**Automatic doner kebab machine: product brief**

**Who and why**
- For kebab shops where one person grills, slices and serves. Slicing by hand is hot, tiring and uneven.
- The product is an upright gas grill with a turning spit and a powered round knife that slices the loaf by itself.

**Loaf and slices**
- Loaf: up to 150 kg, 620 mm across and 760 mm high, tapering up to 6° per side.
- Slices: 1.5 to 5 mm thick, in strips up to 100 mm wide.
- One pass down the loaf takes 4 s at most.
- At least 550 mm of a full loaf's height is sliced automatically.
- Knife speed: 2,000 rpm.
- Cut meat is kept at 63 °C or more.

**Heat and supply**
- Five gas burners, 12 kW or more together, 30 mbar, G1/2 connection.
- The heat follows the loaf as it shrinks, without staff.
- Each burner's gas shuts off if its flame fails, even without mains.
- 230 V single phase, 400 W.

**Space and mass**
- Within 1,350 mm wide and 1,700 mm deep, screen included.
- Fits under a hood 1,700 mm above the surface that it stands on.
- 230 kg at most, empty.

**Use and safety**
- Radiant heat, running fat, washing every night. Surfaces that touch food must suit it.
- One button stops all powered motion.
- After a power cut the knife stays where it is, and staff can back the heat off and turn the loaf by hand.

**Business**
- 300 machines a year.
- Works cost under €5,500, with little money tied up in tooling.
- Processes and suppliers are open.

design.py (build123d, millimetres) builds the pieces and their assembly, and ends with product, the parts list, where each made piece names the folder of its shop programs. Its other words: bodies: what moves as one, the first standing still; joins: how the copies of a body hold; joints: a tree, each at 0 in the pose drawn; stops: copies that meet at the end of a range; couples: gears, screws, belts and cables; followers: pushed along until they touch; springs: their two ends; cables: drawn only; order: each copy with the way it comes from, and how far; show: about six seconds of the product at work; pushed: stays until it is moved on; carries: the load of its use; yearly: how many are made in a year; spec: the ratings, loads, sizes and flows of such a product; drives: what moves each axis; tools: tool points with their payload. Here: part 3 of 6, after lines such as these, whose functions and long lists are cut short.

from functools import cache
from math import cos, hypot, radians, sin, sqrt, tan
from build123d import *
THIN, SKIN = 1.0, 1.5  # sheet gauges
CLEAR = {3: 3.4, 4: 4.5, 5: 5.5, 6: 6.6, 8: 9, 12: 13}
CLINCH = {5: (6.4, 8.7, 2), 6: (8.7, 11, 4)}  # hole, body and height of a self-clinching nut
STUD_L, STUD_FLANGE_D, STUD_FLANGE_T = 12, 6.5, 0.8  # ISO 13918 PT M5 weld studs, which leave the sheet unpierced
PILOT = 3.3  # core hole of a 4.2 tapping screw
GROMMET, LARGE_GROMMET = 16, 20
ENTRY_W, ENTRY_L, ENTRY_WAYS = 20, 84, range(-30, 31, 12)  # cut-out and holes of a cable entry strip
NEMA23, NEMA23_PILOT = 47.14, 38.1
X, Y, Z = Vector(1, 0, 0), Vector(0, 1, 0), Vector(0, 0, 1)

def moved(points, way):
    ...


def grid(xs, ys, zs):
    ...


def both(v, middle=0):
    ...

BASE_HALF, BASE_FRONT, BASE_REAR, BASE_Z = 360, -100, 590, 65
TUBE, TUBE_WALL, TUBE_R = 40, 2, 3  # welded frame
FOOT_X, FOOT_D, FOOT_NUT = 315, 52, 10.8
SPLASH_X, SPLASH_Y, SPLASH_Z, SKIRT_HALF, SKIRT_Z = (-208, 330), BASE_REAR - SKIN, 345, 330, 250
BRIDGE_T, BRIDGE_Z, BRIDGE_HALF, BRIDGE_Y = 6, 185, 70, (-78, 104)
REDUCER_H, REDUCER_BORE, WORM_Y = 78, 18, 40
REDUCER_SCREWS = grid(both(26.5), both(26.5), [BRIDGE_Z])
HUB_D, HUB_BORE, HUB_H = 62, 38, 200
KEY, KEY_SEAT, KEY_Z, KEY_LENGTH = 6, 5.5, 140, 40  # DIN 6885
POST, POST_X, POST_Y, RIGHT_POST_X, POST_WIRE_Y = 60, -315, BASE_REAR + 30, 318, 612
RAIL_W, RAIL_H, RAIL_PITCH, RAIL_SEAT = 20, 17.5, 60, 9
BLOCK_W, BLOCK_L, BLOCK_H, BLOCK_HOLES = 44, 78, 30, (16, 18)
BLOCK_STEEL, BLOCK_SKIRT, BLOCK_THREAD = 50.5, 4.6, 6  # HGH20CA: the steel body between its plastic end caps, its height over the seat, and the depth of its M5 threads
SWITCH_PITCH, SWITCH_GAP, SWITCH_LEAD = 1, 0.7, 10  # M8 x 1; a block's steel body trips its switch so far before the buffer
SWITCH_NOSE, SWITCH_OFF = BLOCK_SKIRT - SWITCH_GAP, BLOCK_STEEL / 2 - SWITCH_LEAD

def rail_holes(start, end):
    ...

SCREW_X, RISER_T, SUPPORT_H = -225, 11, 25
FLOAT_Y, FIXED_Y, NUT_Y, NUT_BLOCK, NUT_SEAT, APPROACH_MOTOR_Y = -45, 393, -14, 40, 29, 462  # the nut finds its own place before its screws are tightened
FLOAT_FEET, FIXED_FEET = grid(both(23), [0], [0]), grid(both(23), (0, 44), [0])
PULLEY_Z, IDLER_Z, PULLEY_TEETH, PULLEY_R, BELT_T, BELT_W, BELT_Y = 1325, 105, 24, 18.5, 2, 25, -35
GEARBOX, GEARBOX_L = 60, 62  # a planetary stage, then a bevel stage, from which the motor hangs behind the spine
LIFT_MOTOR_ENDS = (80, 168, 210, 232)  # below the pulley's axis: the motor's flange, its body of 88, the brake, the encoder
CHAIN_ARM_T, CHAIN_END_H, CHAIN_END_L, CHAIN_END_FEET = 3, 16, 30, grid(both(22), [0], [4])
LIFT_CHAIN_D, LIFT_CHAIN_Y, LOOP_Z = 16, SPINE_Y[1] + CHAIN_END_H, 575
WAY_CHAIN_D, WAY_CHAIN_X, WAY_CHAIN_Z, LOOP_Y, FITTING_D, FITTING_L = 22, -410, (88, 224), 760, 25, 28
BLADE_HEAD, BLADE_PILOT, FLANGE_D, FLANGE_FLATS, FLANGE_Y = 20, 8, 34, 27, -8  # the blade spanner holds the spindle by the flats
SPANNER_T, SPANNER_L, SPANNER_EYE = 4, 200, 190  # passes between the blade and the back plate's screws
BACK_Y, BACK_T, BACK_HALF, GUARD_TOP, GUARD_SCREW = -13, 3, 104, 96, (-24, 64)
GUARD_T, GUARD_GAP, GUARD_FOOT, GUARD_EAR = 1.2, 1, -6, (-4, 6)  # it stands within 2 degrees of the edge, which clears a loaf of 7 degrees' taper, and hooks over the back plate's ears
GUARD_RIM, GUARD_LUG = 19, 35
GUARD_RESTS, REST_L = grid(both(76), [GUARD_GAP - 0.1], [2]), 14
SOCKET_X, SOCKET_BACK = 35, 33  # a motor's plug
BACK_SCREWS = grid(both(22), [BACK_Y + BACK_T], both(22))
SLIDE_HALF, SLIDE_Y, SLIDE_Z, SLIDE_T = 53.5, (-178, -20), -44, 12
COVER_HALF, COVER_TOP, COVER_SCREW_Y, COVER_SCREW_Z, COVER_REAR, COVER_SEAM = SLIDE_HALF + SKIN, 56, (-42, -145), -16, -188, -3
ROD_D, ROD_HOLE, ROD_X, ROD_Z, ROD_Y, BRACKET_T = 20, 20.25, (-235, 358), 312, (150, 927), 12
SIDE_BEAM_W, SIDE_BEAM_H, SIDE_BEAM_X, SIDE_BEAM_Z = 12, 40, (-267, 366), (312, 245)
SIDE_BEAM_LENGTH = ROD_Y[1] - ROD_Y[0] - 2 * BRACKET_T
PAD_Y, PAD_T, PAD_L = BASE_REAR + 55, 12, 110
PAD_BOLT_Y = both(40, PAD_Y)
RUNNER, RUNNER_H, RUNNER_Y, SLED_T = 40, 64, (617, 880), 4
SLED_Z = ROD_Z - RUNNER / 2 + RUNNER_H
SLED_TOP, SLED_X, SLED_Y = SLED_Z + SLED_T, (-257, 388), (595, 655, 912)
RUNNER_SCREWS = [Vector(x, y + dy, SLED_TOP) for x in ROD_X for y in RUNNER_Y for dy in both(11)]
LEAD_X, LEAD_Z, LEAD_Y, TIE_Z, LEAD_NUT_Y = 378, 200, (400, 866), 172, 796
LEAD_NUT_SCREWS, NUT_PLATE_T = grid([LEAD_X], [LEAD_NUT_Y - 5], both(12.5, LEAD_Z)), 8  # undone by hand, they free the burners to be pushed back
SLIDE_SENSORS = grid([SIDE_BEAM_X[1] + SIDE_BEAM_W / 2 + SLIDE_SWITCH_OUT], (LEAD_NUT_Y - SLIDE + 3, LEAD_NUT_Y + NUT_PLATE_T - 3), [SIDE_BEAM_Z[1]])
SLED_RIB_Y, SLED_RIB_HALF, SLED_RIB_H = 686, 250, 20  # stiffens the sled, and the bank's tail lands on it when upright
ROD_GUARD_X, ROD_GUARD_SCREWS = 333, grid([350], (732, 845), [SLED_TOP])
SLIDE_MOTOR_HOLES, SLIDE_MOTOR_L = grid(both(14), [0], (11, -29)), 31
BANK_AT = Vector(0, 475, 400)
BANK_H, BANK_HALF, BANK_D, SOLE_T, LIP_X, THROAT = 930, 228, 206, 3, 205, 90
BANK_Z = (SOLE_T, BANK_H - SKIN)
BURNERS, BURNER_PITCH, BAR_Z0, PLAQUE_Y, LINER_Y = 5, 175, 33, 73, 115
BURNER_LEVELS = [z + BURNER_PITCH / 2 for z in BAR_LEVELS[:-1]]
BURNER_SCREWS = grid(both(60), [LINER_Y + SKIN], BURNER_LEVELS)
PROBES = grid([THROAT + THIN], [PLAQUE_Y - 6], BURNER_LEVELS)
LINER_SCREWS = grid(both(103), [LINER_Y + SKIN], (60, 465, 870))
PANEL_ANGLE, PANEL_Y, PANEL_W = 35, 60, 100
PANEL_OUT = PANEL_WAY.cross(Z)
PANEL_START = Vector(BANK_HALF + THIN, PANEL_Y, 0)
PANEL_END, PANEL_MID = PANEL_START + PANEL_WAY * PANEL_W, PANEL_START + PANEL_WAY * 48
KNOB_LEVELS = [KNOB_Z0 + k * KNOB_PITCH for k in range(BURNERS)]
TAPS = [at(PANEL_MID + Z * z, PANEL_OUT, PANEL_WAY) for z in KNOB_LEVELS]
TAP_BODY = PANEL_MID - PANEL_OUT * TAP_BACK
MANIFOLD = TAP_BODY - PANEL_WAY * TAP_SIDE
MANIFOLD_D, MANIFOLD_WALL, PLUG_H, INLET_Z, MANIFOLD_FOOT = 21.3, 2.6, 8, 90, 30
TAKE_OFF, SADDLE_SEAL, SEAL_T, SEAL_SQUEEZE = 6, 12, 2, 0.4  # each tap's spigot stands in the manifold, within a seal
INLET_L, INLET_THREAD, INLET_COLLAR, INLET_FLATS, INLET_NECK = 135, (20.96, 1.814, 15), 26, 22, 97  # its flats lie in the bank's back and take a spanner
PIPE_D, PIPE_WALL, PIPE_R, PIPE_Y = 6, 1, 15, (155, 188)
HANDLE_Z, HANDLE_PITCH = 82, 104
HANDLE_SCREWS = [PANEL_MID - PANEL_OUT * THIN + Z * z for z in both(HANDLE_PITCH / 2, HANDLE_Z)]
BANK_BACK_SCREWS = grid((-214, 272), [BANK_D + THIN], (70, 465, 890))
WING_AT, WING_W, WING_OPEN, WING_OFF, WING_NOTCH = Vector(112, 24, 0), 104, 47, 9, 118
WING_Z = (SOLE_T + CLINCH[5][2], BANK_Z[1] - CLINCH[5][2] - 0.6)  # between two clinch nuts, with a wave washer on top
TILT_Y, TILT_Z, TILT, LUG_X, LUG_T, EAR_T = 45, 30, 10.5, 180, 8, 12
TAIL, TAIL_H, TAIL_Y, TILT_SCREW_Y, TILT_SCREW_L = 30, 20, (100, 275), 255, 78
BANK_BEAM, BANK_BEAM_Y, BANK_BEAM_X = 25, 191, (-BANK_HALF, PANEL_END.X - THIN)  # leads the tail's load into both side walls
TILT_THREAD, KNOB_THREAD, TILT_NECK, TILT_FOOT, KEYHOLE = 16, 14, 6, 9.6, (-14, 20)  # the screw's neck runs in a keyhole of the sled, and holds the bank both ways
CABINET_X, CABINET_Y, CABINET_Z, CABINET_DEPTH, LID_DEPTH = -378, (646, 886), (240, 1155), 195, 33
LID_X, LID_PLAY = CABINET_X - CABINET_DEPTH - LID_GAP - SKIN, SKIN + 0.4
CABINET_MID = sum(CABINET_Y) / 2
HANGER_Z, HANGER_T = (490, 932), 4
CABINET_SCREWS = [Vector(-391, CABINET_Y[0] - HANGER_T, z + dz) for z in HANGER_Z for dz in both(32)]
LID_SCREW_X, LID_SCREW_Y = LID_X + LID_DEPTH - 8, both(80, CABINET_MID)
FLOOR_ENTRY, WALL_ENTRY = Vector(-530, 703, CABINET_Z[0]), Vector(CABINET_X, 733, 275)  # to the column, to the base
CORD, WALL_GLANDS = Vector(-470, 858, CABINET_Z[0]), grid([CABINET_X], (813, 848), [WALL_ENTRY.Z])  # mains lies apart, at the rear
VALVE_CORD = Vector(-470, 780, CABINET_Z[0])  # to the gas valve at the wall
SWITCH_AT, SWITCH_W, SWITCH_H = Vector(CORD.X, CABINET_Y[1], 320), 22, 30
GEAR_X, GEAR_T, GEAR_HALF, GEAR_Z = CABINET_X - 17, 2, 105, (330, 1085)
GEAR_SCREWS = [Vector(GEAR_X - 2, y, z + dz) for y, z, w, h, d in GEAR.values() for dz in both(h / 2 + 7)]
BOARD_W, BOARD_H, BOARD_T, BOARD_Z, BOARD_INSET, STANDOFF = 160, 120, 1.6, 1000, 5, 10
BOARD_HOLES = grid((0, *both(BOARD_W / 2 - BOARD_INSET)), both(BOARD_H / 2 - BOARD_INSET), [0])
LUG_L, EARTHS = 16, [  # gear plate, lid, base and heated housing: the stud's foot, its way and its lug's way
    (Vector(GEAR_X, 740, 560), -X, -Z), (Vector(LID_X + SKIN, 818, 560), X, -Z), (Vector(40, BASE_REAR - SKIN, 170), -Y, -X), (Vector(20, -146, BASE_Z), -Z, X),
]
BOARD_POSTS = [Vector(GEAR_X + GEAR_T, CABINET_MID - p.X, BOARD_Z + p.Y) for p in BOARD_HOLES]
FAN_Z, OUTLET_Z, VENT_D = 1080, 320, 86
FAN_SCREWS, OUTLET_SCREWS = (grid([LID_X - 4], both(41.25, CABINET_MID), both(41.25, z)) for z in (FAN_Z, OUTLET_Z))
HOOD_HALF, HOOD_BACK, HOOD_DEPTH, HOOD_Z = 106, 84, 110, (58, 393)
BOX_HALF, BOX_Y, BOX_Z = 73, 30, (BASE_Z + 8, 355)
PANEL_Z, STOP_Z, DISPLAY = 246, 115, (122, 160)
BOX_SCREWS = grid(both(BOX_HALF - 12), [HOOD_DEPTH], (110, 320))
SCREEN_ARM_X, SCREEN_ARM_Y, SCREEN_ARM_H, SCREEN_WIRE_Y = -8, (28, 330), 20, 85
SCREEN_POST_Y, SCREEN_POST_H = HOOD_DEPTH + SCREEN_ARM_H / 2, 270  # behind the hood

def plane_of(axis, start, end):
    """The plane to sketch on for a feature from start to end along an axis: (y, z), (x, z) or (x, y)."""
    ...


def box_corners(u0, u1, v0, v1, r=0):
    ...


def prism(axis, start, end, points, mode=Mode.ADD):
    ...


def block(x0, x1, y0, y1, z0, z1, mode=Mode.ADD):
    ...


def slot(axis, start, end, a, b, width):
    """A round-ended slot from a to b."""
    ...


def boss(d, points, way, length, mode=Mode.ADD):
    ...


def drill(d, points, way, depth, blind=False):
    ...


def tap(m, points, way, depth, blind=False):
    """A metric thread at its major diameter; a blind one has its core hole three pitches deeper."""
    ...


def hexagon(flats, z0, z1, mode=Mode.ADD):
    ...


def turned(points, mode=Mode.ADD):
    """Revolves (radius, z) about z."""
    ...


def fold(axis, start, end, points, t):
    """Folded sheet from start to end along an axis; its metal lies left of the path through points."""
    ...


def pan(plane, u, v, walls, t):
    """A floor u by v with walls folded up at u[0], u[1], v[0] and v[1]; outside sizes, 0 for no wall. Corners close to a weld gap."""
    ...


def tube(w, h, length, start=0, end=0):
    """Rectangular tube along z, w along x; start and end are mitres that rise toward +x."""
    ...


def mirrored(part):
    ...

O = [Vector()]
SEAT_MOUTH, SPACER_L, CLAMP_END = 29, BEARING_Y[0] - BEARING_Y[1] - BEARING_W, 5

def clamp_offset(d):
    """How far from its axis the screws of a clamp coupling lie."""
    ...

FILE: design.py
def make_back_plate():
    with BuildPart() as p:
        face, bend = BACK_Y + BACK_T, BACK_HALF - 7.5
        fold("z", *both(14, GUARD_SCREW[1]), [(BACK_HALF, -34), (BACK_HALF, face), (-BACK_HALF, face), (-BACK_HALF, -34)], BACK_T)
        half = [(70, -40, 6), (88, GUARD_EAR[0]), (BACK_HALF + 3, GUARD_EAR[0], 1), (BACK_HALF + 3, GUARD_EAR[1], 1), (bend, GUARD_EAR[1]), (bend, GUARD_TOP - 4, 3)]
        prism("y", BACK_Y, face, [*half, *((-x, *more) for x, *more in half[::-1])])
        drill(FLANGE_D + 1.5, [Y * face], -Y, BACK_T)
        drill(5, GUARD_RESTS, -Y, REST_L + 1)
        drill(CLEAR[4], BACK_SCREWS, -Y, BACK_T)
        drill(CLINCH[5][0], [(-BACK_HALF, *GUARD_SCREW)], X, 2 * BACK_HALF)
    return p.part


def make_blade_guard():
    with BuildPart() as p:
        half, face, ear, (screw_y, screw_z) = BACK_HALF + GUARD_T, GUARD_GAP + GUARD_T, BACK_Y + BACK_T / 2, GUARD_SCREW
        rim, lug = face - GUARD_RIM, face - GUARD_LUG
        pan(Plane(Y * face, X, -Y), both(half), (GUARD_FOOT, GUARD_TOP), (GUARD_RIM, GUARD_RIM, 0, GUARD_RIM), GUARD_T)
        for x in (-half, BACK_HALF):
            prism("x", x, x + GUARD_T, [(rim, screw_z - 24), (rim, screw_z + 18), (lug, screw_z + 10, 6), (lug, screw_z - 10, 6)])
            prism("x", x, x + GUARD_T, box_corners(*both(BACK_T / 2 + 0.2, ear), GUARD_FOOT, GUARD_EAR[1] + 0.3), Mode.SUBTRACT)
        drill(CLEAR[5], [(-half, screw_y, screw_z)], X, 2 * half)
    return p.part


def make_blade_spanner():
    """Its origin is on the spindle."""
    with BuildPart() as p:
        jaw = FLANGE_FLATS / 2 + 0.15
        half = [(jaw, FLANGE_D / 2 + 1, 2), (jaw, -12), (22, -12, 3), (26, 18, 12), (10, 44, 12), (10, SPANNER_L, 8)]
        prism("z", 0, SPANNER_T, [*half, *((-x, *more) for x, *more in half[::-1])])
        drill(STUD_FLANGE_D + 0.5, [Y * SPANNER_EYE], Z, SPANNER_T)
    return p.part


def make_motor_cover():
    with BuildPart() as p:
        front, crest, rear = BACK_Y - 1, (-166, COVER_TOP), (COVER_REAR, COVER_SEAM)
        pan(Plane(Z * COVER_TOP, X, -Z), both(COVER_HALF), (-front, -crest[0] - 3), (20, 20, 0, 0), SKIN)
        fold("x", *both(COVER_HALF - 3), [(-150, COVER_TOP), crest, rear], SKIN)
        for x in (-COVER_HALF, SLIDE_HALF):
            prism("x", x, x + SKIN, [(front, COVER_TOP - 3), (front, SLIDE_Z + 2), (-181, SLIDE_Z + 2), (-181, -26), (rear[0], -26), rear, (crest[0] - 1.2, COVER_TOP - 3)])
        drill(CLEAR[5], grid([-COVER_HALF], COVER_SCREW_Y, [COVER_SCREW_Z]), X, 2 * COVER_HALF)
    return p.part


def make_cover_strip():
    with BuildPart() as p:
        block(*both(SLIDE_HALF), COVER_REAR, COVER_REAR + SKIN, -26, COVER_SEAM - 1.5)
    return p.part


# ---------------------------------------------------------------- burner slide
@cache
def make_beam_pad():
    with BuildPart() as p:
        prism("x", *both(PAD_T / 2), box_corners(*both(PAD_L / 2), *both(SIDE_BEAM_H / 2), 3))
        tap(8, grid([-PAD_T / 2], [y - PAD_Y for y in PAD_BOLT_Y], [0]), X, PAD_T)
    return p.part


@cache
def make_side_beam():
    with BuildPart() as p:
        prism("y", 0, SIDE_BEAM_LENGTH, box_corners(*both(SIDE_BEAM_W / 2), *both(SIDE_BEAM_H / 2)))
        drill(CLEAR[8], grid([-SIDE_BEAM_W / 2], [y - ROD_Y[0] - BRACKET_T for y in PAD_BOLT_Y], [0]), X, SIDE_BEAM_W)
    return p.part


def make_drive_beam():
    """The right side beam, which also carries the slide's two switches."""
    with BuildPart() as p:
        add(make_side_beam())
        tap(8, grid([-SIDE_BEAM_W / 2], [s.Y - ROD_Y[0] - BRACKET_T for s in SLIDE_SENSORS], [0]), X, SIDE_BEAM_W)
    return p.part


def lead_in(d, point, way):
    """A chamfer of 0.5 at a hole's mouth."""
    add(Solid.make_cone(d / 2 + 0.5, d / 2, 0.5, Plane(point, z_dir=way)), mode=Mode.SUBTRACT)


def rod_bracket(points):
    """Its origin is on the rod."""
    with BuildPart() as p:
        prism("y", 0, BRACKET_T, points)
        drill(ROD_HOLE, O, Y, BRACKET_T)
        lead_in(ROD_HOLE, Y * BRACKET_T, -Y)
        tap(5, [(0, BRACKET_T / 2, 20)], -Z, 12)
    return p.part


@cache
def make_left_bracket():
    return rod_bracket(box_corners(SIDE_BEAM_X[0] - SIDE_BEAM_W / 2 - ROD_X[0], 18, -20, 20, 3))


@cache
def make_right_bracket():
    low = SIDE_BEAM_Z[1] - SIDE_BEAM_H / 2 - ROD_Z
    return rod_bracket([(2.5, low), (20, low, 3), (20, 20, 8), (-18, 20, 8), (-18, -16, 4), (2.5, -30)])


@cache
def make_guide_rod():
    with BuildPart() as p:
        boss(ROD_D, O, Z, ROD_Y[1] - ROD_Y[0])
        chamfer(p.edges().filter_by(GeomType.CIRCLE), 1)
    return p.part


@cache
def make_runner():
    with BuildPart() as p:
        prism("z", -RUNNER / 2, RUNNER_H - RUNNER / 2, box_corners(*both(RUNNER / 2), *both(RUNNER / 2)))
        drill(23, [Y * -RUNNER / 2], Y, RUNNER)  # bush 20 x 23, pressed flush with the mouth
        lead_in(23, Y * RUNNER / 2, -Y)
        tap(6, grid([0], both(11), [RUNNER_H - RUNNER / 2]), -Z, 14, blind=True)
    return p.part


def make_sled():
    with BuildPart() as p:
        (left, right), (nose, front, rear) = SLED_X, SLED_Y
        corner = [(right - 10, rear - 10), (right - 10, rear + 10), (350, rear + 50, 12), (SPLASH_X[1] + 2, rear + 50, 6), (SPLASH_X[1] + 2, rear - 10)]
        prism("z", SLED_Z, SLED_TOP, [(left, nose, 4), (left + 46, nose, 4), (left + 46, front), (205, front), (334, nose + 36), (334, nose), (right - 10, nose), *corner, (left, rear - 10)])
        fold("y", nose, rear - 10, [(right, 268), (right, SLED_TOP), (right - 20, SLED_TOP)], SLED_T)
        fold("x", SPLASH_X[0], SPLASH_X[1], [(rear, SLED_TOP - 36), (rear, SLED_TOP), (rear - 20, SLED_TOP)], SLED_T)
        for window in ((648, 782, 282, 334, 5), (832, 886, 286, 330, 5)):
            prism("x", right - SLED_T, right, box_corners(*window), Mode.SUBTRACT)
        drill(CLEAR[6], [*RUNNER_SCREWS, *ROD_GUARD_SCREWS], -Z, SLED_T)
        entry, end = (BANK_AT.Y + TILT_SCREW_Y + y for y in KEYHOLE)
        slot("z", SLED_Z, SLED_TOP, (0, entry), (0, end), TILT_NECK + 1)
        drill(12, [(0, entry, SLED_Z)], Z, SLED_T)
    return p.part


def make_sled_rib():
    with BuildPart() as p:
        tube(SLED_RIB_H, TUBE, 2 * SLED_RIB_HALF)
    return p.part


def make_rod_guard():
    """Hangs behind the sled's window, between the burners and the right rod."""
    with BuildPart() as p:
        front, rear = RUNNER_Y[0] + RUNNER / 2 + 20, RUNNER_Y[1] - RUNNER / 2 - 4
        fold("y", front, rear, [(ROD_GUARD_X + 30, SLED_Z), (ROD_GUARD_X, SLED_Z), (ROD_GUARD_X, ROD_Z - 18)], SKIN)
        drill(CLINCH[6][0], moved(ROD_GUARD_SCREWS, -Z * SLED_T), -Z, SKIN)
    return p.part


@cache
def make_tilt_lug():
    with BuildPart() as p:
        sole = SLED_TOP - BANK_AT.Z - TILT_Z
        root = SLED_Y[1] - BANK_AT.Y - TILT_Y
        under = -TILT_Z - 2  # clears the bank's sole
        prism("x", 0, LUG_T, [(-14, -10, 10), (root, sole), (root + 200, sole), (root + 200, sole + 12, 4), (root + 60, under), (root - 20, under), (20, 14, 10), (-14, 14, 10)])
        block(0, LUG_T, *both(TUBE / 2 + 0.2, SLED_RIB_Y - BANK_AT.Y - TILT_Y), sole, sole + SLED_RIB_H + 0.2, Mode.SUBTRACT)
        drill(8.7, O, X, LUG_T)
    return p.part


def make_nut_plate():
    """Its foot meets the tie rod's collar, and its inner edge trips the slide's switches."""
    with BuildPart() as p:
        flange, edge = SLED_X[1] - LEAD_X, SLIDE_SENSORS[0].X + SWITCH_NOSE + SWITCH_GAP - LEAD_X
        prism("y", 0, NUT_PLATE_T, [(-16, -23, 4), (21, -23, 4), (21, 100, 4), (flange, 100), (flange, 66), (edge, 66), (edge, 21), (-16, 21, 3)])
        drill(18.2, O, Y, NUT_PLATE_T)
        tap(4, grid([0], [0], both(12.5)), Y, NUT_PLATE_T)
    return p.part


def hanger(t):
    """A plate that hangs under the right beam; its origin is on the lead screw."""
    prism("y", 0, t, box_corners(-17.5, 19, -38, SIDE_BEAM_Z[1] - SIDE_BEAM_H / 2 - LEAD_Z, 2))
    drill(8.2, [Z * (TIE_Z - LEAD_Z)], Y, t)


def make_screw_hanger():
    with BuildPart() as p:
        hanger(8)
        drill(10, O, Y, 8)  # bush 8 x 10
    return p.part


def make_motor_hanger():
    with BuildPart() as p:
        hanger(4)
        drill(21, O, Y, 4)
        tap(4, SLIDE_MOTOR_HOLES, Y, 4)
    return p.part


def make_motor_guard():
    with BuildPart() as p:
        fold("y", LEAD_Y[1] - 32, LEAD_Y[1] + 42, [(LEAD_X + 23, 138), (LEAD_X + 23, 240), (SIDE_BEAM_X[1] + SIDE_BEAM_W / 2, 240)], SKIN)
    return p.part


def make_tie_rod():
    with BuildPart() as p:
        boss(8, O, Z, LEAD_Y[1] + 4 - LEAD_Y[0])
    return p.part


# ---------------------------------------------------------------- burner bank
REFLECTOR = [(THROAT + 25, LINER_Y), (THROAT, LINER_Y), (THROAT, 58), (WING_AT.X, 40), (LIP_X, 0), (BANK_HALF, 0), (BANK_HALF, 30)]


def reflector():
    with BuildPart() as p:
        fold("z", *BANK_Z, REFLECTOR, THIN)
        drill(PILOT, [s - Y * SKIN for s in LINER_SCREWS if s.X > 0], -Y, THIN)
    return p.part


def make_left_reflector():
    return mirrored(reflector())


def make_right_reflector():
    with BuildPart() as p:
        add(reflector())
        drill(5.2, PROBES, -X, THIN)
    return p.part


def bank_plate(t):
    """The outline that the top and the sole share."""
    outer, ear = BANK_HALF + THIN, WING_AT.Y - 10
    front = [(THROAT, 56), (THROAT + 4, ear), (WING_AT.X + 62, ear), (LIP_X, 0), (outer, 0)]
    prism("z", 0, t, [*((-x, y) for x, y in front[::-1]), *front, (outer, PANEL_Y), (PANEL_END.X, PANEL_END.Y), (PANEL_END.X, BANK_D), (-outer, BANK_D)])
    drill(CLINCH[5][0], grid(both(WING_AT.X), [WING_AT.Y], [0]), Z, t)
    drill(CLEAR[6], [MANIFOLD], Z, t)


def make_bank_sole():
    with BuildPart() as p:
        bank_plate(SOLE_T)
        for x in (-LUG_X - LUG_T, LUG_X):
            prism("z", 0, SOLE_T, box_corners(x - 1, x + LUG_T + 1, TILT_Y - 16, BANK_BEAM_Y - BANK_BEAM / 2, 3), Mode.SUBTRACT)
        for x in (*range(-150, -30, 30), *range(60, 180, 30)):  # air for the burners
            slot("z", 0, SOLE_T, (x, 126), (x, 168), 12)
    return p.part


def make_bank_beam():
    with BuildPart() as p:
        tube(BANK_BEAM, BANK_BEAM, BANK_BEAM_X[1] - BANK_BEAM_X[0])
    return p.part


def make_bank_top():
    with BuildPart() as p:
        bank_plate(SKIN)
    return p.part


def make_bank_side():
    with BuildPart() as p:
        outer = -BANK_HALF - THIN
        fold("z", *BANK_Z, [(outer + 29, BANK_D), (outer, BANK_D), (outer, 3)], THIN)
        drill(PILOT, [(s.X, BANK_D, s.Z) for s in BANK_BACK_SCREWS if s.X < 0], -Y, THIN)
        drill(14, [(outer, TILT_Y, TILT_Z)], X, THIN)
    return p.part


def make_knob_panel():
    with BuildPart() as p:
        fold("z", *BANK_Z, [(PANEL_START.X, 3), PANEL_START, PANEL_END, (PANEL_END.X, BANK_D), (PANEL_END.X - 29, BANK_D)], THIN)
        drill(14, [t.position for t in TAPS], -PANEL_OUT, THIN)
        drill(CLEAR[6], HANDLE_SCREWS, PANEL_OUT, THIN)
        drill(PILOT, [(s.X, BANK_D, s.Z) for s in BANK_BACK_SCREWS if s.X > 0], -Y, THIN)
        drill(14, [(PANEL_START.X, TILT_Y, TILT_Z)], -X, THIN)
        drill(12, [(PANEL_END.X, 160, 56)], -X, THIN)  # vent
    return p.part


def make_handle_plate():  # spreads the handle's pull behind the panel
    with BuildPart() as p:
        prism("z", 0, 3, box_corners(-20, 20, *both(HANDLE_PITCH / 2 + 14), 5))
        drill(CLEAR[6], grid([0], both(HANDLE_PITCH / 2), [0]), Z, 3)
    return p.part


def make_bank_back():
    with BuildPart() as p:
        skin = (BANK_D, BANK_D + THIN)
        prism("y", *skin, box_corners(-BANK_HALF, PANEL_END.X - THIN, 0, BANK_H))
        drill(4.6, BANK_BACK_SCREWS, -Y, THIN)
        with BuildSketch(plane_of("y", *skin)):
            with Locations((MANIFOLD.X, INLET_Z)):
                Circle(INLET_COLLAR / 2 + 0.3)
                Rectangle(INLET_FLATS + 0.6, 2 * INLET_COLLAR, mode=Mode.INTERSECT)
        extrude(amount=THIN, mode=Mode.SUBTRACT)
        for z in (*range(150, 210, 20), *range(820, 880, 20)):
            for ends in ((-170, -20), (20, 170)):
                slot("y", *skin, (ends[0], z), (ends[1], z), 8)
    return p.part


def make_liner():
    with BuildPart() as p:
        prism("y", LINER_Y, LINER_Y + SKIN, box_corners(*both(THROAT + 25), BANK_Z[0] + BANK_BEAM + 2, BANK_Z[1] - 2, 3))
        drill(4.6, LINER_SCREWS, -Y, SKIN)
        drill(CLEAR[5], BURNER_SCREWS, -Y, SKIN)
        drill(28, grid([0], [LINER_Y], BURNER_LEVELS), Y, SKIN)
    return p.part


@cache
def make_crossbar():
    with BuildPart() as p:
        fold("x", *both(THROAT), [(PLAQUE_Y - 1.5, 19), (60, 11), (60, -11), (PLAQUE_Y - 1.5, -19)], THIN)
    return p.part


@cache
def make_right_wing():
    """Its origin is on its pivot, and it reaches toward -y."""
    with BuildPart() as p:
        low, high = WING_Z
        fold("y", -22, 9, [(9, high), (-WING_OFF, high), (-WING_OFF, low), (9, low)], THIN)
        prism("x", -WING_OFF, THIN - WING_OFF, box_corners(-36, -20, low + 2, high - 2))
        fold("z", WING_NOTCH, high - 2, [(-WING_OFF, -30), (-WING_OFF, -WING_W), (10 - WING_OFF, -WING_W - 10)], THIN)
        drill(5.3, [Z * low], Z, high - low)
    return p.part


def make_left_wing():
    return mirrored(make_right_wing())


@cache
def make_tilt_ear():
    with BuildPart() as p:
        prism("x", 0, EAR_T, [(-18, SOLE_T - TILT_Z), (30, SOLE_T - TILT_Z), (16, 16, 10), (-16, 16, 10)])
        tap(12, O, X, EAR_T)
    return p.part


def make_tail():
    with BuildPart() as p:
        prism("y", *TAIL_Y, box_corners(*both(TAIL / 2), -TAIL_H, 0))
        tap(12, [Y * TILT_SCREW_Y], -Z, TAIL_H)
    return p.part


def make_tilt_screw():
    """z = 0 is the sled's top."""
    with BuildPart() as p:
        foot, neck, under, top = TILT_FOOT / 2, TILT_NECK / 2, -SLED_T - 2, TILT_SCREW_L + KNOB_THREAD
        turned([(0, under - 4), (foot - 1, under - 4), (foot, under - 3), (foot, under), (neck, under), (neck, 0), (foot, 0), (foot, TILT_THREAD - 1.2), (6, TILT_THREAD), (6, top - 1.2), (foot, top), (0, top)])
    return p.part


MANIFOLD_ENDS = (BANK_Z[0] + MANIFOLD_FOOT, BANK_Z[1])
MANIFOLD_Z = (MANIFOLD_ENDS[0] + PLUG_H, MANIFOLD_ENDS[1] - PLUG_H)


def make_manifold():
    with BuildPart() as p:
        turned(box_corners(MANIFOLD_D / 2 - MANIFOLD_WALL, MANIFOLD_D / 2, *MANIFOLD_Z))
        drill(TAKE_OFF, grid([0], [0], KNOB_LEVELS), -PANEL_OUT, MANIFOLD_D)
        drill(13, [Z * INLET_Z], Y, MANIFOLD_D)
    return p.part


@cache
def make_manifold_plug():
    with BuildPart() as p:
        r, bore = MANIFOLD_D / 2, MANIFOLD_D / 2 - MANIFOLD_WALL - 0.1
        turned([(0, 0), (r - 0.5, 0), (r, 0.5), (r, PLUG_H), (bore, PLUG_H), (bore, 17), (bore - 1, 18), (0, 18)])
        tap(6, O, Z, 10.5, blind=True)
    return p.part


def make_gas_inlet():
    """Ends in a G1/2 thread."""
    with BuildPart() as p:
        d, pitch, length = INLET_THREAD
        r, collar = INLET_COLLAR / 2, INLET_L - length - 3
        shank = [(4.5, 0), (5.95, 0), (6.45, 0.5), (6.45, 4.5), (9, 4.5), (9, INLET_NECK - 4), (r, INLET_NECK), (r, collar)]
        turned([*shank, (9.2, collar), (9.2, INLET_L - length), (d / 2, INLET_L - length), (d / 2, INLET_L - 1.3), (d / 2 - 1.3, INLET_L), (4.5, INLET_L)])
        for flat in ((INLET_FLATS / 2, r), (-r, -INLET_FLATS / 2)):
            block(*flat, -r, r, INLET_NECK - 4, collar, Mode.SUBTRACT)
    return p.part


def pipe_span(k):
    return Vector(TAP_BODY.X, 0, KNOB_LEVELS[k] - BURNER_LEVELS[k])


def feed_pipe(k):
    """A U from the injector of burner k to its tap."""
    span, leg = pipe_span(k).length, PIPE_Y[1] - PIPE_Y[0]
    with BuildPart() as p:
        with BuildLine():
            FilletPolyline((0, 0), (0, leg), (span, leg), (span, 0), radius=PIPE_R)
        with BuildSketch(Plane.XZ):
            Circle(PIPE_D / 2)
            Circle(PIPE_D / 2 - PIPE_WALL, mode=Mode.SUBTRACT)
        sweep()
    return p.part


def make_first_pipe():
    return feed_pipe(0)


def make_second_pipe():
    return feed_pipe(1)


def make_third_pipe():
    return feed_pipe(2)


def make_fourth_pipe():
    return feed_pipe(3)


def make_fifth_pipe():
    return feed_pipe(4)


# ---------------------------------------------------------------- cabinet and screen
@cache
def make_cabinet_hanger():
    with BuildPart() as p:
        post, screw = POST_X - POST / 2, CABINET_SCREWS[0]
        prism("y", screw.Y, CABINET_Y[0], [(screw.X - 14, -47, 5), (post, -47), (post, 47), (screw.X - 14, 47, 5)])
        drill(CLEAR[6], [Vector(s) - Z * HANGER_Z[0] for s in CABINET_SCREWS[:2]], Y, HANGER_T)
    return p.part

def make_cabinet():
    with BuildPart() as p:
        (front, rear), mouth = CABINET_Y, CABINET_X - CABINET_DEPTH
        fold("z", *CABINET_Z, [(mouth, front), (CABINET_X, front), (CABINET_X, rear), (mouth, rear)], SKIN)
        drill(CLINCH[6][0], moved(CABINET_SCREWS, Y * HANGER_T), Y, SKIN)
        drill(16.2, WALL_GLANDS, -X, SKIN)
        prism("x", CABINET_X - SKIN, CABINET_X, box_corners(*both(ENTRY_L / 2, WALL_ENTRY.Y), *both(ENTRY_W / 2, WALL_ENTRY.Z)), Mode.SUBTRACT)
        prism("y", SWITCH_AT.Y - SKIN, SWITCH_AT.Y, box_corners(*both(SWITCH_W / 2, SWITCH_AT.X), *both(SWITCH_H / 2, SWITCH_AT.Z)), Mode.SUBTRACT)
    return p.part


def cabinet_end():
    (front, rear), mouth, wall = both(CABINET_Y[1] - CABINET_MID - SKIN, CABINET_MID), CABINET_X - CABINET_DEPTH, CABINET_X - SKIN
    prism("z", 0, SKIN, [(mouth, front), (wall, front, SKIN), (wall, rear, SKIN), (mouth, rear)])
    drill(PILOT, grid([LID_SCREW_X], LID_SCREW_Y, [0]), Z, SKIN)


def make_cabinet_top():
    with BuildPart() as p:
        cabinet_end()
    return p.part


def make_cabinet_floor():
    with BuildPart() as p:
        cabinet_end()
        drill(16.2, [(c.X, c.Y, 0) for c in (CORD, VALVE_CORD)], Z, SKIN)
        prism("z", 0, SKIN, box_corners(*both(ENTRY_W / 2, FLOOR_ENTRY.X), *both(ENTRY_L / 2, FLOOR_ENTRY.Y)), Mode.SUBTRACT)
    return p.part


LID_Y, LID_Z = (CABINET_Y[0] - LID_PLAY, CABINET_Y[1] + LID_PLAY), (CABINET_Z[0] - LID_PLAY, CABINET_Z[1] + LID_PLAY)


def make_cabinet_lid():
    with BuildPart() as p:
        pan(Plane(X * LID_X, Y, X), LID_Y, LID_Z, [LID_DEPTH] * 4, SKIN)
        drill(4.6, grid([LID_SCREW_X], LID_SCREW_Y, [LID_Z[0]]), Z, LID_Z[1] - LID_Z[0])
        drill(VENT_D, grid([LID_X], [CABINET_MID], (FAN_Z, OUTLET_Z)), X, SKIN)
        drill(CLEAR[4], moved(FAN_SCREWS, X * 4), X, SKIN)
        drill(PILOT, moved(OUTLET_SCREWS, X * 4), X, SKIN)
    return p.part


def make_gear_plate():
    with BuildPart() as p:
        wall, (front, rear) = CABINET_X - SKIN, both(GEAR_HALF, CABINET_MID)
        fold("z", *GEAR_Z, [(wall, rear), (GEAR_X, rear), (GEAR_X, front), (wall, front)], GEAR_T)
        drill(PILOT, moved(GEAR_SCREWS, X * 2), X, GEAR_T)
        drill(4.2, BOARD_POSTS, -X, GEAR_T)  # clinch standoffs M3
    return p.part


def make_main_board():
    with BuildPart() as p:
        prism("z", 0, BOARD_T, box_corners(*both(BOARD_W / 2), *both(BOARD_H / 2)))
        drill(3.2, BOARD_HOLES, Z, BOARD_T)
    return p.part


def make_screen_arm():
    with BuildPart() as p:
        tube(SCREEN_ARM_H, TUBE, SCREEN_ARM_Y[1] - SCREEN_ARM_Y[0])
        drill(24, [(SCREEN_ARM_H / 2, 0, SCREEN_WIRE_Y - SCREEN_ARM_Y[0])], -X, TUBE_WALL)
    return p.part


def make_screen_post():
    with BuildPart() as p:
        tube(SCREEN_ARM_H, TUBE, SCREEN_POST_H)
    return p.part


@cache
def make_arm_cap():
    with BuildPart() as p:
        prism("z", 0, 2, box_corners(*both(SCREEN_ARM_H / 2), *both(TUBE / 2), TUBE_R))
    return p.part


def make_screen_hood():
    with BuildPart() as p:
        fold("z", *HOOD_Z, [(HOOD_HALF, 0), (HOOD_BACK, HOOD_DEPTH), (-HOOD_BACK, HOOD_DEPTH), (-HOOD_HALF, 0)], SKIN)
        block(*both(TUBE / 2 + 0.2, SCREEN_ARM_X), HOOD_DEPTH - SKIN, HOOD_DEPTH, 0, BASE_Z, Mode.SUBTRACT)
        drill(4.6, BOX_SCREWS, -Y, SKIN)
    return p.part


def make_hood_roof():
    with BuildPart() as p:
        top = HOOD_Z[1] + SKIN
        prism("z", HOOD_Z[1], top, [(-HOOD_HALF, 1.2), (HOOD_HALF, 1.2), (HOOD_BACK, HOOD_DEPTH), (-HOOD_BACK, HOOD_DEPTH)])
        fold("x", *both(HOOD_HALF), [(1.2, top), (-2, top), (-2, top - 16)], SKIN)
    return p.part


def make_screen_box():
    with BuildPart() as p:
        back = HOOD_DEPTH - SKIN
        pan(Plane(Y * BOX_Y, Z, Y), BOX_Z, both(BOX_HALF), [back - BOX_Y - 3] * 4, SKIN)
        for side in (-1, 1):
            fold("z", BOX_Z[0] + 4, BOX_Z[1] - 4, [(side * BOX_HALF, back - 10), (side * BOX_HALF, back), (side * (BOX_HALF - 20), back)][::side], SKIN)
        prism("y", BOX_Y, BOX_Y + SKIN, box_corners(*both(DISPLAY[0] / 2 - 5), *both(DISPLAY[1] / 2 - 5, PANEL_Z), 1), Mode.SUBTRACT)
        drill(22.3, [(0, BOX_Y, STOP_Z)], Y, SKIN)  # 22 mm control device
        drill(PILOT, moved(BOX_SCREWS, -Y * SKIN), -Y, SKIN)
        drill(LARGE_GROMMET, [(SCREEN_ARM_X, SCREEN_WIRE_Y, BOX_Z[0])], Z, SKIN)
    return p.part


# ---------------------------------------------------------------- standard parts
def shank(d, length):
    lead = min(0.12 * d, 0.6)
    return [(d / 2, 0), (d / 2, lead - length), (d / 2 - lead, -length), (0, -length)]


@cache
def make_cap_screw(m, length):
    with BuildPart() as p:
        r = {3: 5.5, 4: 7, 5: 8.5, 6: 10, 8: 13}[m] / 2
        turned([(0, m), (r - 0.1 * m, m), (r, 0.9 * m), (r, 0), *shank(m, length)])
        hexagon({3: 2.5, 4: 3, 5: 4, 6: 5, 8: 6}[m], 0.45 * m, m, Mode.SUBTRACT)
    return p.part


@cache
def make_button_screw(m, length):
    with BuildPart() as p:
        r, high = {3: 5.7, 4: 7.6, 5: 9.5, 6: 10.5, 8: 14}[m] / 2, 0.55 * m
        turned([(0, high), (0.4 * r, high), (0.88 * r, 0.42 * high), (r, 0.15 * high), (r, 0), *shank(m, length)])
        hexagon({3: 2, 4: 2.5, 5: 3, 6: 4, 8: 5}[m], 0.3 * high, high, Mode.SUBTRACT)
    return p.part


@cache
def make_sunk_screw(m, length):
    with BuildPart() as p:
        turned([(0, 0), (1.12 * m, 0), (m / 2, -0.62 * m), *shank(m, length)[1:]])
        hexagon({5: 3, 8: 5}[m], -0.4 * m, 0, Mode.SUBTRACT)
    return p.part


def make_hexagon_bolt(length):
    """M6."""
    with BuildPart() as p:
        turned([(0, 0), *shank(6, length)])
        hexagon(10, 0, 4)
    return p.part


@cache
def make_tapping_screw():
    with BuildPart() as p:
        turned([(0, 3), (2.8, 3), (4, 2), (4, 0), (2.1, 0), (2.1, -7), (0.5, -9.5), (0, -9.5)])
        block(-2, 2, -0.4, 0.4, 1.4, 3, Mode.SUBTRACT)
        block(-0.4, 0.4, -2, 2, 1.4, 3, Mode.SUBTRACT)
    return p.part


@cache
def make_set_screw(m, length):
    with BuildPart() as p:
        turned([(0, 0), *shank(m, length)])
        hexagon(m / 2, -0.45 * m, 0, Mode.SUBTRACT)
    return p.part


@cache
def make_dog_screw():
    with BuildPart() as p:
        turned([(0, 0), (6, 0), (6, -16), (4.25, -16), (4.25, -25), (0, -25)])
        hexagon(6, -6, 0, Mode.SUBTRACT)
    return p.part


@cache
def make_nut(m, flats, high):
    with BuildPart() as p:
        hexagon(flats, 0, high)
        drill(m, O, Z, high)
    return p.part


@cache
def make_lock_nut():
    with BuildPart() as p:
        hexagon(8, 0, 4)
        boss(7, O, Z, 5.1)
        drill(5, O, Z, 5.1)
    return p.part


def make_knurled_nut():
    with BuildPart() as p:
        turned([(2.5, 0), (5, 0), (5, 6.5), (10, 6.5), (10, 11.5), (2.5, 11.5)])
    return p.part


@cache
def make_dome_nut():
    with BuildPart() as p:
        hexagon(13, 0, 6.4)
        turned([(0, 0), (6.15, 0), (6.15, 16, 6), (0, 16)])
        drill(8, O, Z, 11)
    return p.part


@cache
def make_clinch_nut(m):
    with BuildPart() as p:
        hole, body, high = CLINCH[m]
        turned([(m / 2, -0.9), (hole / 2, -0.9), (hole / 2, 0), (body / 2, 0), (body / 2, high), (m / 2, high)])
    return p.part


@cache
def make_ring(bore, outer, high):
    """Washers, bushes, seals and standoffs."""
    with BuildPart() as p:
        turned(box_corners(bore / 2, outer / 2, 0, high))
    return p.part


@cache
def make_inner_ring(bore, outer, high):
    with BuildPart() as p:
        race = bore / 2 + 0.16 * (outer - bore)
        turned([(bore / 2, 0, 0.3), (race, 0), (race, high), (bore / 2, high, 0.3)])
    return p.part


@cache
def make_outer_ring(bore, outer, high):
    with BuildPart() as p:
        race = bore / 2 + 0.16 * (outer - bore) + 0.05
        turned([(race, 0), (outer / 2, 0, 0.3), (outer / 2, high, 0.3), (race, high)])
    return p.part


def make_flanged_ring():
    with BuildPart() as p:
        turned([(6.5, 0), (9.49, 0, 0.3), (9.49, 4), (10.5, 4), (10.5, 5), (6.5, 5)])
    return p.part


@cache
def make_pin(d, length):
    with BuildPart() as p:
        boss(d, O, Z, length)
    return p.part


def make_spring_anchor(length):
    """The spring's loop lies in the neck at its top."""
    with BuildPart() as p:
        turned([(0, 0), (1.7, 0), (2, 0.5), (2, length - 2.7), (1.4, length - 2.7), (1.4, length - 1.3), (2, length - 1.3), (2, length), (0, length)])
    return p.part


@cache
def make_grommet(hole, wall):
    with BuildPart() as p:
        r = hole / 2
        turned([(r - 2.5, SKIN), (r + 2, SKIN), (r + 2, 0), (r, 0), (r, -wall), (r + 0.8, -wall), (r - 0.5, -wall - 2), (r - 2.5, -wall - 2)])
    return p.part


@cache
def make_circlip(bore, outer, t):
    with BuildPart() as p:
        turned(box_corners(bore / 2, outer / 2, 0, t))
        block(0, outer, -1.5, 1.5, 0, t, Mode.SUBTRACT)
    return p.part


def make_v_ring():
    """Its lip is drawn as it lies on the collar."""
    with BuildPart() as p:
        r = HUB_D / 2 - 0.3
        turned([(r, 2.5), (r + 3.5, -0.2), (r + 5, -0.2), (r + 2.5, 2.5), (r + 5, 2.5), (r + 5, 7), (r, 7)])
    return p.part


@cache
def make_ring_lug():
    with BuildPart() as p:
        prism("z", 0, 1, [(-5, -5, 4.9), (6, -5), (9, -2), (LUG_L, -2), (LUG_L, 2), (9, 2), (6, 5), (-5, 5, 4.9)])
        boss(4.6, [(8, 0, 2.5)], X, LUG_L - 8)
        drill(5.3, O, Z, 1)
    return p.part


@cache
def make_ball(d):
    with BuildPart() as p:
        Sphere(d / 2)
    return p.part


def make_key():
    with BuildPart() as p:
        prism("x", 0, KEY, box_corners(*both(KEY / 2), *both(KEY_LENGTH / 2), KEY / 2 - 0.01))
    return p.part


def make_clip():
    with BuildPart() as p:
        turned(box_corners(2.5, 5.5, 0, 0.7))
        prism("z", 0, 0.7, [(0, -2.1), (6, -3), (6, 3), (0, 2.1)], Mode.SUBTRACT)
    return p.part


@cache
def make_gland(m, flats, high):
    with BuildPart() as p:
        bore, r, dome = m / 2 - 3, m / 2, 0.56 * flats
        turned([(bore, -8), (r, -8), (r, 5.5), (dome, 5.5), (dome, high - 5), (r, high), (bore, high)])
        hexagon(flats, 0, 3.5)
        drill(2 * bore, O, Z, 4)
    return p.part


@cache
def make_chain_fitting():
    """Ends a round energy chain in a wall, and grips its cables."""
    with BuildPart() as p:
        turned([(0, -9), (FITTING_D / 2, -9), (FITTING_D / 2, 0), (14, 0), (14, FITTING_L), (0, FITTING_L)])
        hexagon(30, 0, 5)
        drill(20, [Z * -9], Z, FITTING_L + 9)
    return p.part


@cache
def make_chain_end():
    with BuildPart() as p:
        block(*both(CHAIN_END_L), -11, 11, 0, CHAIN_END_FEET[0].Z)
        prism("x", *both(CHAIN_END_L / 2), [(-11, 0), (11, 0), (11, CHAIN_END_H + 11, 6), (-11, CHAIN_END_H + 11, 6)])
        drill(LIFT_CHAIN_D - 3, [(-CHAIN_END_L, 0, CHAIN_END_H)], X, 2 * CHAIN_END_L)
        drill(CLEAR[4], CHAIN_END_FEET, -Z, CHAIN_END_FEET[0].Z)
    return p.part


@cache
def make_cable_entry():
    with BuildPart() as p:
        w, h = ENTRY_L / 2 - 0.1, ENTRY_W / 2 - 0.1
        prism("z", 0, 8, box_corners(*both(w + 3), *both(h + 3), 3))
        half = [(h, 0), (h, -SKIN), (h + 0.6, -SKIN), (h, -6)]
        prism("x", -w, w, [*half, *((-y, z) for y, z in half[::-1])])
        drill(9, grid(ENTRY_WAYS, [0], [8]), -Z, 14)
    return p.part


@cache
def make_foot():
    with BuildPart() as p:
        turned([(0, 0), (FOOT_D / 2, 0), (FOOT_D / 2, 7), (12, 22), (0, 22)])
    return p.part


@cache
def make_foot_stem():
    with BuildPart() as p:
        hexagon(14, 22, 30)
        boss(12, [Z * 30], Z, 55)
    return p.part


@cache
def make_proximity_switch():
    with BuildPart() as p:
        turned([(0, SWITCH_NOSE), (4, SWITCH_NOSE), (4, -22), (2.5, -26), (0, -26)])
    return p.part


@cache
def make_rail(length):
    """Along y; z = 0 is its seat."""
    with BuildPart() as p:
        start, end = 0, length
        half = [(RAIL_W / 2, 0), (RAIL_W / 2, 5), (7.5, 8), (7.5, 11), (RAIL_W / 2, 13.5), (RAIL_W / 2, RAIL_H)]
        prism("y", start, end, [*half, *((-x, z) for x, z in half[::-1])])
        drill(6, grid([0], rail_holes(start, end), [0]), Z, RAIL_H)
        drill(9.5, grid([0], rail_holes(start, end), [RAIL_SEAT]), Z, RAIL_H)
    return p.part


BLOCK_THREADS = grid(both(BLOCK_HOLES[0]), both(BLOCK_HOLES[1]), [BLOCK_H])


@cache
def make_rail_block():
    with BuildPart() as p:
        for length, less in ((BLOCK_STEEL, 0), (BLOCK_L, 0.5)):  # the steel body, and its end caps
            side = BLOCK_W / 2 - less
            half = [(side, BLOCK_H - less), (side, BLOCK_SKIRT), (10.05, BLOCK_SKIRT), (10.05, 5.1), (7.55, 8.05), (7.55, 10.95), (10.05, 13.45), (10.05, RAIL_H + 0.05)]
            prism("y", *both(length / 2), [*half, *((-x, z) for x, z in half[::-1])])
        drill(5, BLOCK_THREADS, -Z, BLOCK_THREAD)
    return p.part


def motor_body(side, z0, z1):
    cut = side / 2 - 11
    corner = [(side / 2, cut), (cut, cut), (cut, side / 2)]
    prism("z", z0, z1, [Vector(c).rotate(Axis.Z, a) for a in range(0, 360, 90) for c in corner])


@cache
def make_nema23(length):
    """Flange at z = 0, body toward -z."""
    with BuildPart() as p:
        prism("z", -5, 0, box_corners(*both(28.5), *both(28.5), 4))
        motor_body(57, 14 - length, -5)
        boss(44, [Z * -length], Z, 14)
        boss(NEMA23_PILOT, O, Z, 1.6)
        drill(5.1, grid(both(NEMA23 / 2), both(NEMA23 / 2), [0]), -Z, 5)
        drill(8.06, [Z * 2], -Z, 10)
        drill(30.1, [Z * -8], -Z, length - 26)
        block(20, SOCKET_X + 7, -7, 7, *both(8, -SOCKET_BACK))
    return p.part


@cache
def make_rotor(length):
    with BuildPart() as p:
        turned([(0, 19), (4, 19), (4, -8.05), (15, -8.05), (15, 18.05 - length), (0, 18.05 - length)])
    return p.part


@cache
def make_coupling(first, second, d, length):
    with BuildPart() as p:
        boss(d, O, Z, length)
        drill(first, O, Z, length / 2 - 1)
        drill(second, [Z * length], -Z, length / 2 - 1)
        drill(5.6, grid([clamp_offset(d)], [-d / 2], (CLAMP_END, length - CLAMP_END)), Y, d / 2 - 3)
        for z in both(3, length / 2):
            add(Pos(Z * (z - 0.5)) * make_ring(d - 3, d, 1), mode=Mode.SUBTRACT)
    return p.part


def make_reducer_case():
    with BuildPart() as p:
        prism("z", 0, REDUCER_H, box_corners(-50, 50, -50, 72, 12))
        prism("x", 50, 70, box_corners(*both(33, WORM_Y), *both(33, REDUCER_H / 2), 6))
        prism("x", 70, 170, box_corners(*both(30, WORM_Y), *both(30, REDUCER_H / 2), 8))
        drill(30.06, O, Z, REDUCER_H)
        drill(60.1, [Z * 25], Z, 28)
        drill(6, moved(REDUCER_SCREWS, Z * (REDUCER_H - BRIDGE_Z)), -Z, 14)
    return p.part


def make_reducer_output():
    with BuildPart() as p:
        turned([(9, 0), (15, 0), (15, 25.05), (30, 25.05), (30, 52.95), (15, 52.95), (15, REDUCER_H), (9, REDUCER_H)])
        block(0, 11.8, -3, 3, 0, REDUCER_H, Mode.SUBTRACT)
    return p.part


def make_ball_screw():
    """z runs with the product's y."""
    with BuildPart() as p:
        turned([(0, FLOAT_Y - 8), (5, FLOAT_Y - 8), (5, FLOAT_Y + 10), (8, FLOAT_Y + 10), (8, FIXED_Y - 12.5), (6, FIXED_Y - 12.5), (6, FIXED_Y + 28), (5, FIXED_Y + 28), (5, FIXED_Y + 44), (0, FIXED_Y + 44)])
    return p.part


def make_ball_nut():
    with BuildPart() as p:
        turned([(8.03, -10), (24, -10), (24, 0), (14, 0), (14, 32), (8.03, 32)])
        block(-25, 25, -20, 20, -10, 32, Mode.INTERSECT)
        drill(CLEAR[5], grid(both(13.4), both(13.4), [0]), -Z, 10)
    return p.part


FIXED_THREADS = grid(both(NEMA23 / 2), [APPROACH_MOTOR_Y - FIXED_Y], both(NEMA23 / 2))


def support_body(front, rear, bearing, feet):
    prism("y", front, rear, [(-30, -SUPPORT_H), (30, -SUPPORT_H), (30, 5), (17, 5), (17, 18), (-17, 18), (-17, 5), (-30, 5)])
    drill(bearing + 0.06, [Y * front], Y, rear - front)
    drill(CLEAR[6], moved(feet, Z * 5), -Z, 30)


def make_floating_support():
    with BuildPart() as p:
        support_body(-10, 10, 10, FLOAT_FEET)
    return p.part


def make_fixed_support():
    """One body holds the bearings and the motor's pilot in line; the coupling lies open between them."""
    with BuildPart() as p:
        face = APPROACH_MOTOR_Y - FIXED_Y
        support_body(-12.5, face - 10, 12, FIXED_FEET)
        block(-17, 17, 12.5, face - 10, -17, 18, Mode.SUBTRACT)
        prism("y", face - 10, face, box_corners(-30, 30, -29, 29, 4))
        drill(NEMA23_PILOT + 0.05, [Y * face], -Y, 10)
        drill(5, FIXED_THREADS, -Y, 10)
    return p.part


def make_lift_motor():
    """Flange at z = 0; the motor hangs toward -y."""
    with BuildPart() as p:
        r, (flange, body, brake, encoder) = GEARBOX / 2, LIFT_MOTOR_ENDS
        axis = -GEARBOX_L - r
        turned([(0, -GEARBOX_L), (r, -GEARBOX_L), (r, 0), (20, 0), (20, 3), (0, 3)])
        for start, end, corner in ((-r, r, 2), (-flange, 20 - flange, 2), (-body, -flange, 6)):  # bevel stage, motor adapter, motor
            prism("y", start, end, box_corners(*both(r), *both(r, axis), corner))
        for d, end in ((52, encoder), (58, brake)):
            boss(d, [(0, -body, axis)], -Y, end - body)
        boss(52, [Z * axis], -Y, flange)
        drill(14.06, [Z * 3], -Z, 10)
        drill(30.1, [Z * -7], -Z, 20)
        drill(5, grid(both(18.4), both(18.4), [0]), -Z, 10)
    return p.part


def make_lift_output():
    with BuildPart() as p:
        turned([(0, 39), (7, 39), (7, -7.05), (15, -7.05), (15, -26.95), (0, -26.95)])
        block(0, 9, -2.5, 2.5, 12, 37)
    return p.part


def pulley():
    turned([(0, -14), (21, -14), (21, -13), (PULLEY_R, -13), (PULLEY_R, 13), (21, 13), (21, 14), (0, 14)])
    drill(3, [Vector(PULLEY_R - 0.6, 0, -13).rotate(Axis.Z, 360 * k / PULLEY_TEETH) for k in range(PULLEY_TEETH)], Z, 26)


def make_drive_pulley():
    with BuildPart() as p:
        pulley()
        drill(14, [Z * -14], Z, 28)
        block(0, 9.3, -2.5, 2.5, -14, 14, Mode.SUBTRACT)
        drill(4, [X * -PULLEY_R], X, PULLEY_R)
    return p.part


def make_idler_pulley():
    with BuildPart() as p:
        pulley()
        drill(21.06, [Z * -14], Z, 28)
    return p.part


def make_belt():  # its teeth aren't drawn
    with BuildPart() as p:
        with BuildSketch(Plane.XZ):
            SlotCenterToCenter(PULLEY_Z - IDLER_Z, 2 * (PULLEY_R + BELT_T), rotation=90)
            SlotCenterToCenter(PULLEY_Z - IDLER_Z, 2 * PULLEY_R, rotation=90, mode=Mode.SUBTRACT)
        extrude(amount=BELT_W / 2, both=True)
    return p.part


def make_angle_sensor():
    with BuildPart() as p:
        turned([(0, -16), (11, -16), (11, 0), (5, 0), (5, 6), (3.03, 6), (3.03, -4), (5.05, -4), (5.05, -8), (0, -8)])
    return p.part


def make_sensor_shaft():
    with BuildPart() as p:
        turned([(0, 17), (3, 17), (3, -4.05), (5, -4.05), (5, -7.95), (0, -7.95)])
    return p.part


def make_ball_knob():
    with BuildPart() as p:
        with Locations(Z * 14):
            Sphere(15)
        block(-15, 15, -15, 15, -2, 0, Mode.SUBTRACT)
        drill(6, O, Z, 14)
    return p.part


def make_clamp_screw():
    with BuildPart() as p:
        turned([(0, 0), (1.9, 0), (2.5, 0.6), (2.5, 14), (6, 14), (6, 26), (0, 26)])
        boss(28, [(0, -3, 36)], Y, 6)
    return p.part


@cache
def make_knurled_screw():
    with BuildPart() as p:
        turned([(0, 9), (5.5, 9), (6, 8.5), (6, 3), (4, 3), (4, 0), *shank(4, 12)])
    return p.part


def make_tilt_knob():
    with BuildPart() as p:
        turned([(0, 0), (11, 0), (11, 12), (25, 16), (25, 28, 4), (0, 28)])
        drill(14, [Vector(27, 0, 10).rotate(Axis.Z, a) for a in range(0, 360, 60)], Z, 20)
        drill(12, O, Z, KNOB_THREAD)
    return p.part


def make_lead_screw():
    with BuildPart() as p:
        start, end = LEAD_Y[0], LEAD_Y[1] - 15
        turned([(0, start - 11), (3.98, start - 11), (3.98, start + 9.1), (6, start + 9.1), (6, end - 12), (4, end - 12), (4, end), (0, end)])
    return p.part


@cache
def make_flanged_bush():
    with BuildPart() as p:
        turned([(4.01, 1), (7, 1), (7, 0), (5.02, 0), (5.02, -3), (4.01, -3)])
    return p.part


def make_lead_nut():
    with BuildPart() as p:
        turned([(6.03, -5), (16, -5), (16, 0), (9, 0), (9, 15), (6.03, 15)])
        drill(CLEAR[4], grid([0], both(12.5), [0]), -Z, 5)
    return p.part


def make_slide_motor():
    with BuildPart() as p:
        prism("y", 0, SLIDE_MOTOR_L, box_corners(-19, 19, -38, 20, 4))
        boss(30, [(0, SLIDE_MOTOR_L / 2, -38)], -Z, 52)
        drill(8.06, O, Y, 8)
        drill(20.1, [Y * 8], Y, 12)
        drill(CLEAR[4], SLIDE_MOTOR_HOLES, Y, SLIDE_MOTOR_L)
    return p.part


def make_slide_output():
    with BuildPart() as p:
        turned([(0, -16), (4, -16), (4, 8.05), (10, 8.05), (10, 19.95), (0, 19.95)])
    return p.part


BURNER_THREADS = grid(both(60), [LINER_Y], [0])


@cache
def make_burner():
    with BuildPart() as p:
        prism("y", PLAQUE_Y + 8, LINER_Y, box_corners(-87, 87, -84, 84, 4))
        boss(26, [Y * LINER_Y], Y, 32)
        boss(15, [Y * LINER_Y], Y, PIPE_Y[0] + 10 - LINER_Y)
        drill(PIPE_D, [Y * PIPE_Y[0]], Y, 10)
        drill(PIPE_D - 2 * PIPE_WALL, [Y * PIPE_Y[0]], -Y, 50)
        block(-52, 52, PLAQUE_Y + 8, LINER_Y - 4, -78, 78, Mode.SUBTRACT)
        drill(5, BURNER_THREADS, -Y, 10)
    return p.part
